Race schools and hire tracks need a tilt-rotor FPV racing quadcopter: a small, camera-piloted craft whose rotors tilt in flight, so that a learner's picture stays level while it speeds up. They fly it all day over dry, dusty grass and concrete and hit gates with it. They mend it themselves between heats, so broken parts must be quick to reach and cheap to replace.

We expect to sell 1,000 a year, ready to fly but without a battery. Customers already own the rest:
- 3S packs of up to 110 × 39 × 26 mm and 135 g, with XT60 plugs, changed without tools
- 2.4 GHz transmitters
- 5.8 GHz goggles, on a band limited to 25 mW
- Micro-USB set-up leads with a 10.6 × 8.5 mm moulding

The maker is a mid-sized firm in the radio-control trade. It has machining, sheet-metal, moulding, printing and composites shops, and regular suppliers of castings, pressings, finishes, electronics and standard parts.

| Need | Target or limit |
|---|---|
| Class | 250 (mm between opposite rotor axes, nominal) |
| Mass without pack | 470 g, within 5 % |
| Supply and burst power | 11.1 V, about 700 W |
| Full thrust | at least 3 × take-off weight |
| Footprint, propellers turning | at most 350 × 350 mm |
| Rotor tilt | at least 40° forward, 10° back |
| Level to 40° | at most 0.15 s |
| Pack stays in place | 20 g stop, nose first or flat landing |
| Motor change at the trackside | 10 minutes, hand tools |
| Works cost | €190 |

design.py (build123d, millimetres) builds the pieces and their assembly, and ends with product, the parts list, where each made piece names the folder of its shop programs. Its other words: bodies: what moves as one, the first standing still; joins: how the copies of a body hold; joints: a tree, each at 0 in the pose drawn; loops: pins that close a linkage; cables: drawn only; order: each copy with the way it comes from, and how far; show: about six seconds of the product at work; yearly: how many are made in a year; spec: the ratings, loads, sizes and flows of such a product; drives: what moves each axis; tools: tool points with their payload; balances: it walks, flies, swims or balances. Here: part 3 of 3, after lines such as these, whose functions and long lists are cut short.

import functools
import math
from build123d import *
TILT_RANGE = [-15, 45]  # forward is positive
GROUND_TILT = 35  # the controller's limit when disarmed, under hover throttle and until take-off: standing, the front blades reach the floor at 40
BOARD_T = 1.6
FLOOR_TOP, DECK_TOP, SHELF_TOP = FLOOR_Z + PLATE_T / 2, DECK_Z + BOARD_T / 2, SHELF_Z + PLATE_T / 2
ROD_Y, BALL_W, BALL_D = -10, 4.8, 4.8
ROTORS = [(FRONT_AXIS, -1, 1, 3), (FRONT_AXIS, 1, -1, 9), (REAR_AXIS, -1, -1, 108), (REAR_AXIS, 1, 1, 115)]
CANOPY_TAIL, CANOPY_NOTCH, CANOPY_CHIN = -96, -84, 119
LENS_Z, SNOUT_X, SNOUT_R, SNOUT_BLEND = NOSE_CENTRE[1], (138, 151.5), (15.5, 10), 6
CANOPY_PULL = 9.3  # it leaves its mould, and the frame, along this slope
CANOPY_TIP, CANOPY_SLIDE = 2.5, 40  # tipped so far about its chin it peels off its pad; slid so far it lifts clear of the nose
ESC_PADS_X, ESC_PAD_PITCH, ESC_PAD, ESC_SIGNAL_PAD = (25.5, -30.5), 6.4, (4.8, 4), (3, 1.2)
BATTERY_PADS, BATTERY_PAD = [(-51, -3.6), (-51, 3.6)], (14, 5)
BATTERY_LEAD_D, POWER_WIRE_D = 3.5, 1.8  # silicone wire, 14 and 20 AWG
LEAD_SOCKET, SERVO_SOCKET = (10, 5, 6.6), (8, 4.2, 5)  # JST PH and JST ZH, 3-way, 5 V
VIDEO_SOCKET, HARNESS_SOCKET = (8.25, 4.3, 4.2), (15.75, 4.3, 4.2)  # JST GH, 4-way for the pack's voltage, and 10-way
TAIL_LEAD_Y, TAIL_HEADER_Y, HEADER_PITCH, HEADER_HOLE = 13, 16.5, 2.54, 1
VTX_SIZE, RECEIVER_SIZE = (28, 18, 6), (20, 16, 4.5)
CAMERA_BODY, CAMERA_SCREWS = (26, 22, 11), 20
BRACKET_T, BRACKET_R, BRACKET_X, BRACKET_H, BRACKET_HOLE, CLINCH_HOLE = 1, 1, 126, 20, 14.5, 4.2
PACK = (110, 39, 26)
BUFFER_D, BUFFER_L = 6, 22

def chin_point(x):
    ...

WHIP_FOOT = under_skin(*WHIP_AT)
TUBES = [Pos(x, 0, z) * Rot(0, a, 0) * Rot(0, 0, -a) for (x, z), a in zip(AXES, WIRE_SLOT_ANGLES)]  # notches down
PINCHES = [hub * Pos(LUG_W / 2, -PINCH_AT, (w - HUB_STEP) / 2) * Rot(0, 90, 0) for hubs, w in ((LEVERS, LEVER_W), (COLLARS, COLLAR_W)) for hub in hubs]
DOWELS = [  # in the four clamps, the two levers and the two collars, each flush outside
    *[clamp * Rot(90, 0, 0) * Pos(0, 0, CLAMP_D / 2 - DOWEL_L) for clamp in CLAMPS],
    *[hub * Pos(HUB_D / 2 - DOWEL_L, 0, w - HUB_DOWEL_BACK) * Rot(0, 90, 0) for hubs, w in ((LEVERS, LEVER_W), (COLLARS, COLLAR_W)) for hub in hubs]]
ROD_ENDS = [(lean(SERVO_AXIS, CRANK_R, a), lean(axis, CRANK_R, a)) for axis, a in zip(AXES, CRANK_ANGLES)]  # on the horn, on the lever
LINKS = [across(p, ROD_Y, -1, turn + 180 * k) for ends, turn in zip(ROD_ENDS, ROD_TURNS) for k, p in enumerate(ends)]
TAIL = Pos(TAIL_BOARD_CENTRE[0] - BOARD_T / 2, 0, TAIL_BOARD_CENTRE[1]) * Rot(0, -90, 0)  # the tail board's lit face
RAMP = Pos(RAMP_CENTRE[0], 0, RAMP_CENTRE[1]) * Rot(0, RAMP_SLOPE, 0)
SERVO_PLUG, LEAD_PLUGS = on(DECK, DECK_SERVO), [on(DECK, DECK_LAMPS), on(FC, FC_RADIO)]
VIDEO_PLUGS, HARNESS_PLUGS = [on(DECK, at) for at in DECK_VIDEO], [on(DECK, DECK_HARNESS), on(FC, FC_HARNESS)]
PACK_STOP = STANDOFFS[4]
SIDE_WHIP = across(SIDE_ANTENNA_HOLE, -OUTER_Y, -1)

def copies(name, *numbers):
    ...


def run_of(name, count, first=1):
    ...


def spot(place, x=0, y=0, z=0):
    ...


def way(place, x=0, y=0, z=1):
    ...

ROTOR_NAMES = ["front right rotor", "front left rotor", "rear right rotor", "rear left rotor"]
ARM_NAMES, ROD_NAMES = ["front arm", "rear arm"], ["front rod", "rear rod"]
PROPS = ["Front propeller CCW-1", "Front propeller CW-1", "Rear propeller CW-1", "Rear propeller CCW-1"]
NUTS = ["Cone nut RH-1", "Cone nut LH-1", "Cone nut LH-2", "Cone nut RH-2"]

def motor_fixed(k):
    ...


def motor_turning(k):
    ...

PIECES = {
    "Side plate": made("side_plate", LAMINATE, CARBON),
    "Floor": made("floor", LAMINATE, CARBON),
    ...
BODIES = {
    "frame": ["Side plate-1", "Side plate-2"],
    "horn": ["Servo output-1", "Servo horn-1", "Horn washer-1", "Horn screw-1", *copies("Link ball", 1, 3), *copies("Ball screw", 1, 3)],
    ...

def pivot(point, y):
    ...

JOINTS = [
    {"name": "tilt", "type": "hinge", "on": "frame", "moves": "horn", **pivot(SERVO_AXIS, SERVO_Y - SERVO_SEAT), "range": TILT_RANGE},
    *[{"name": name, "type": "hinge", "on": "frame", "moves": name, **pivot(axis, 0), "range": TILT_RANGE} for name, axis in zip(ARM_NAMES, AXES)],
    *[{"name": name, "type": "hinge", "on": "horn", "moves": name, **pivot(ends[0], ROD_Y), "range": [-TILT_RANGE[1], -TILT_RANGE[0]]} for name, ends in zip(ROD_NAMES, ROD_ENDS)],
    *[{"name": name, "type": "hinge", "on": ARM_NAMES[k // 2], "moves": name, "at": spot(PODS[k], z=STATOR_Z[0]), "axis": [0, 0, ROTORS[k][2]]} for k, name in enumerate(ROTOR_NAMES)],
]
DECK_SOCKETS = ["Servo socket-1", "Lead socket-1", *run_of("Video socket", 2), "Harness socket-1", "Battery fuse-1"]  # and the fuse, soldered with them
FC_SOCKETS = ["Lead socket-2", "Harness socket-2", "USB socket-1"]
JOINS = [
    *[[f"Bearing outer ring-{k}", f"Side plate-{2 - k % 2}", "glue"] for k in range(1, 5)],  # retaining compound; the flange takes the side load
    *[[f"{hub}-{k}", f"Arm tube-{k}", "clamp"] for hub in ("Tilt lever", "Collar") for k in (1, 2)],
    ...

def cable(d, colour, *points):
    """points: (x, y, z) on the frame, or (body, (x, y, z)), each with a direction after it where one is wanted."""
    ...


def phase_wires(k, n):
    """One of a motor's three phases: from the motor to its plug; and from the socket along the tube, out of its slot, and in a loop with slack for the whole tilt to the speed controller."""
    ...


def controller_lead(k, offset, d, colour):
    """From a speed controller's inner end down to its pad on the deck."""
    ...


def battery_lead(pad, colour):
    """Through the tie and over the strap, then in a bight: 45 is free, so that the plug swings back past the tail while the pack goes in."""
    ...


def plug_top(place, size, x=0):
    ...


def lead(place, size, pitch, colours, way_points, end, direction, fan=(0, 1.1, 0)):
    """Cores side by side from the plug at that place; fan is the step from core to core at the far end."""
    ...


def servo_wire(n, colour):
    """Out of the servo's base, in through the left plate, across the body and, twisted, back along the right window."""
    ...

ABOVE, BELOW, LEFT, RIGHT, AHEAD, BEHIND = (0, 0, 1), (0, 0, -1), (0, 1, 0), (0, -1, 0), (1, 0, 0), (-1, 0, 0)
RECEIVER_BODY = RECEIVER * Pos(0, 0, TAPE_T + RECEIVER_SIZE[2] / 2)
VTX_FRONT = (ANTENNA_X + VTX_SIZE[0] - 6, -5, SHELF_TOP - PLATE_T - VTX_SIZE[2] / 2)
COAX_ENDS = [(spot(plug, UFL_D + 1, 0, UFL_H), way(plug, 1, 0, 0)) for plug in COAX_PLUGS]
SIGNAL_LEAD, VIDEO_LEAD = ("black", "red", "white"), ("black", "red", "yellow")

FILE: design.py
CABLES = [
    battery_lead(BATTERY_PADS[0], "red"), battery_lead(BATTERY_PADS[1], "black"),
    *[controller_lead(k, offset, d, colour) for k in range(4) for offset, d, colour in ((-ESC_PAD_PITCH / 2, POWER_WIRE_D, "red"), (0, 0.9, "white"), (ESC_PAD_PITCH / 2, POWER_WIRE_D, "black"))],
    *[wire for k in range(4) for n in (-1, 0, 1) for wire in phase_wires(k, n)],
    *[servo_wire(n, colour) for n, colour in ((-1, "brown"), (0, "red"), (1, "orange"))],
    # harness: deck to flight controller
    cable(2.2, "black", (plug_top(HARNESS_PLUGS[0], HARNESS_SOCKET), ABOVE), (58, 0, 50), (67.5, 0, 42), (plug_top(HARNESS_PLUGS[1], HARNESS_SOCKET), BELOW)),
    # tail lamps, video transmitter, camera and receiver
    *lead(LEAD_PLUGS[0], LEAD_SOCKET, 2, SIGNAL_LEAD, [(-17, -11, 53.5), (-30, -4, 57), (-60, 9, 58), (-86, 9, 60.5), (-95, 11, 55)], spot(TAIL, 0, TAIL_LEAD_Y, -BOARD_T), BEHIND, (0, 0, HEADER_PITCH)),
    *lead(VIDEO_PLUGS[0], VIDEO_SOCKET, 1.25, VIDEO_LEAD, [(-8, -14, 53), (-21, -15, 58), (-28, -12, 53), (-33, -7, 50)], VTX_FRONT, BEHIND),
    *lead(VIDEO_PLUGS[1], VIDEO_SOCKET, 1.25, (*VIDEO_LEAD, "blue"), [(40, 4, 52), (62, 7, 50), (87, 8, 46), (104, 5, 38)], (BRACKET_X - CAMERA_BODY[2], 3, LENS_Z + 4), AHEAD),
    *lead(LEAD_PLUGS[1], LEAD_SOCKET, 2, SIGNAL_LEAD, [(71.5, 16, 32), (77, 12, 44), (82, 7, 52)], spot(RECEIVER_BODY, RECEIVER_SIZE[0] / 2, 5), way(RAMP, -1, 0, 0)),
    # receiver to its two antennas; the top one's coax lies in a loop, so that the canopy comes off far enough to reach its plug
    cable(1.1, "grey", COAX_ENDS[0], (44, 1, 63), (28, 0, 63.5), (15, 2, 64.5), (10, 9, 65), (15, 16, 64.5), (30, 16, 61), (46, 15, 59.5), (spot(WHIP_FOOT, z=-4), way(WHIP_FOOT))),
    cable(1.1, "grey", COAX_ENDS[1], (86, -3, 57), (96, -2, 50), (104, -4, 36), (104, -9, 23), (spot(SIDE_WHIP, z=-4), RIGHT)),
]


def put(names, direction=None, travel=None, **more):
    return {"put": [names] if isinstance(names, str) else names, **({"from": list(direction), "travel": travel} if direction else {}), **more}


def group(name, *steps):
    return {"group": name, "steps": list(steps)}


def bearing_step(k, side):
    return put([f"Bearing outer ring-{k}", f"Bearing inner ring-{k}"], side, 10)


def dowel_step(k):
    return put(f"Dowel-{k}", way(DOWELS[k - 1]), 8)


def arm_steps(k):
    """A rod with its links, then the tube with its lever and collar."""
    ends = [put(names, way(LINKS[n - 1], -1, 0, 0), 12) for n in (2 * k - 1, 2 * k) for names in (f"Lock nut-{n}", [f"Link socket-{n}", f"Link ball-{n}"])]
    return [
        group(f"rod {k}", put(f"Link rod-{k}"), *ends),
        group(f"arm {k}", put(f"Arm tube-{k}"), put(f"Slot guard-{k}", way(TUBES[k - 1]), 10),
              put(f"Tilt lever-{k}", RIGHT, 70), dowel_step(k + 4), put(f"Hub screw-{k}", way(PINCHES[k - 1]), 12),
              put(f"Collar-{k}", LEFT, 70), dowel_step(k + 6), put(f"Hub screw-{k + 2}", way(PINCHES[k + 1]), 12),
              put(f"@rod {k}", LEFT, 10), put(f"Ball screw-{2 * k}", LEFT, 12)),
    ]


def pod_steps(k):
    """The clamp slides on until its dowel stops; the motor, on its plate, is plugged in at the tube's end and screwed under the clamp."""
    outside = (0, ROTORS[k - 1][1], 0)
    return [
        group(f"clamp {k}", put(f"Motor clamp-{k}"), dowel_step(k)), put(f"@clamp {k}", outside, 20), put(f"Phase plug-{k}", outside, 25),
        group(f"motor {k}", put(f"Motor plate-{k}"), put(motor_fixed(k) + motor_turning(k), ABOVE, 10), put(run_of("Motor screw", 4, 4 * k - 3), BELOW, 8)),
        put(f"@motor {k}", BELOW, 35), put(run_of("Clamp screw", 2, 2 * k - 1), BELOW, 10), put(run_of("Pinch screw", 2, 2 * k - 1), BELOW, 14),
    ]


RAMP_UP = way(RAMP)
CANOPY_WAY = {"turn": {**pivot(chin_point(CANOPY_CHIN), 0), "angle": CANOPY_TIP}, "path": [way(Rot(0, -CANOPY_PULL, 0), CANOPY_SLIDE, 0, 0), [0, 0, 70]]}
ORDER = [
    put("Side plate-2"), bearing_step(2, RIGHT), bearing_step(4, RIGHT),
    put(run_of("Standoff", 6), RIGHT, 10), put(run_of("Frame screw", 6, 7), LEFT, 10), put("Pack buffer-1", RIGHT, 35),
    put(run_of("Servo post", 4), RIGHT, 10), put(run_of("Servo screw", 4), LEFT, 10),
    put(["Servo case-1", "Servo output-1"], RIGHT, 55), put(run_of("Servo screw", 4, 5), RIGHT, 30),
    put("Servo horn-1", RIGHT, 20), put("Horn washer-1", RIGHT, 20), put("Horn screw-1", RIGHT, 20),
    group("controller", put("Flight controller-1"), put(FC_SOCKETS, ABOVE, 10), put(["Lead plug-2", "Harness plug-2"], ABOVE, 10)),
    group("floor", put("Floor-1"), put(run_of("Board post", 4), ABOVE, 10), put(run_of("Board screw", 4), BELOW, 8),
          put("@controller", ABOVE, 10), put(run_of("Board screw", 4, 5), ABOVE, 15)),
    put("@floor", RIGHT, 50),  # the left plate lies on the bench, and dabs of silicone keep each deck upright in its slots until the right plate is on
    group("deck", put("Power deck-1"), put(DECK_SOCKETS, ABOVE, 10), put(run_of("Foam tape", 4), ABOVE, 10),
          put(run_of("Speed controller", 4), ABOVE, 10), put("Deck liner-1", BELOW, 5), put("Lead tie-1", in_place="tied")),
    put("@deck", RIGHT, 50), put("Battery strap-1", in_place="tied"),
    put(["Servo plug-1", "Lead plug-1", *run_of("Video plug", 2), "Harness plug-1"], ABOVE, 40),
    group("rear shelf", put("Rear shelf-1"), put("Video transmitter-1", BELOW, 15), put("SMA nut-1", ABOVE, 15)),
    put("@rear shelf", RIGHT, 50),
    group("front shelf", put("Front shelf-1"), put("Foam tape-5", RAMP_UP, 8), put("Receiver-1", RAMP_UP, 8)),
    put("@front shelf", RIGHT, 50), put("Top bridge-1", RIGHT, 50),
    group("tail", put("Tail board-1"), put([*run_of("Tail lamp", 6), "Tail header-1"], BEHIND, 10)),
    put("@tail", RIGHT, 50),
    *arm_steps(1), put("@arm 1", RIGHT, 110), put("Ball screw-1", RIGHT, 15),
    *arm_steps(2), put("@arm 2", RIGHT, 110), put("Ball screw-3", RIGHT, 15),
    put(copies("Phase socket", 1, 3), RIGHT, 30), put(copies("Phase socket", 2, 4), LEFT, 30),
    group("right side", put("Side plate-1"), bearing_step(1, LEFT), bearing_step(3, LEFT), put("Grommet-1", RIGHT, 8)),
    put("@right side", RIGHT, 65), put(run_of("Frame screw", 6), RIGHT, 10),
    group("camera", put("Camera bracket-1"), put("Clinch nut-1", LEFT, 8), put("Clinch nut-2", RIGHT, 8),
          put(["Camera body-1", "Camera lens-1", "Camera glass-1"], BEHIND, 30), put(run_of("Camera screw", 2), AHEAD, 30)),
    put("@camera", AHEAD, 40), put("Bracket screw-1", RIGHT, 10), put("Bracket screw-2", LEFT, 10),
    put("Side antenna-1", RIGHT, 10), put("Battery plug-1", BEHIND, 40),
    *[step for k in range(1, 5) for step in pod_steps(k)],
    put("Canopy pad-1", ABOVE, 10),
    group("canopy", put("Canopy-1"), put("Antenna pad-1", way(WHIP_FOOT, z=-1), 10), put("Top antenna-1", way(WHIP_FOOT), 10)),
    put(run_of("Coax plug", 2), RAMP_UP, 15), put("@canopy", **CANOPY_WAY),
    put(["Antenna plug-1", "Antenna sleeve-1", "Antenna stem-1", "Antenna cap-1"], ABOVE, 25),
    put(PROPS, ABOVE, 15), put(NUTS, ABOVE, 10),
]


def flight(turns, tilt):
    return {"tilt": tilt, **{name: 360 * turns for name in ROTOR_NAMES}}


product = {
    "name": "Tilt-rotor FPV racing quadcopter",
    "yearly": 1000,
    "pieces": PIECES,
    "bodies": BODIES,
    "joins": JOINS,
    "joints": JOINTS,
    "loops": [{"between": [rod, arm], **pivot(ends[1], ROD_Y)} for rod, arm, ends in zip(ROD_NAMES, ARM_NAMES, ROD_ENDS)],
    "drives": [
        {"joint": "tilt", "by": ["Servo case-1", "Servo output-1"], "rated": 0.13, "peak": 0.38, "speed": 430},
        # 2300 rpm/V gives 4.15 mN m an ampere: 0.048 N m at 12 A, 0.077 at 19 A. At 11.1 V it runs 25,500 rpm unloaded. Its propeller
        # takes 0.019 N m at 8,700 rpm to hover with the pack, and 0.064 N m (16 A) at full throttle: 16,100 rpm and 5 N of thrust.
        *[{"joint": name, "by": [f"Motor base-{k}", f"Motor bell-{k}"], "rated": 0.048, "peak": 0.077, "speed": 153000} for k, name in enumerate(ROTOR_NAMES, 1)],
    ],
    "tools": [{"on": "Floor-1", "at": [PACK_STOP[0] - (BUFFER_D + PACK[0]) / 2, 0, FLOOR_TOP + PACK[2] / 2], "payload_kg": 0.135}],  # the flight pack, which the buyer adds
    "balances": True,
    "cables": CABLES,
    "order": ORDER,
    "show": [
        {"move": flight(2, 0), "seconds": 1, "steady": True},
        {"move": flight(6, GROUND_TILT), "seconds": 1.8, "steady": True},
        {"move": flight(11, TILT_RANGE[0]), "seconds": 2.2, "steady": True},
        {"move": flight(13, 0), "seconds": 1, "steady": True},
    ],
    "spec": {"grams": 470, "volts": 11.1, "watts": 700},
}
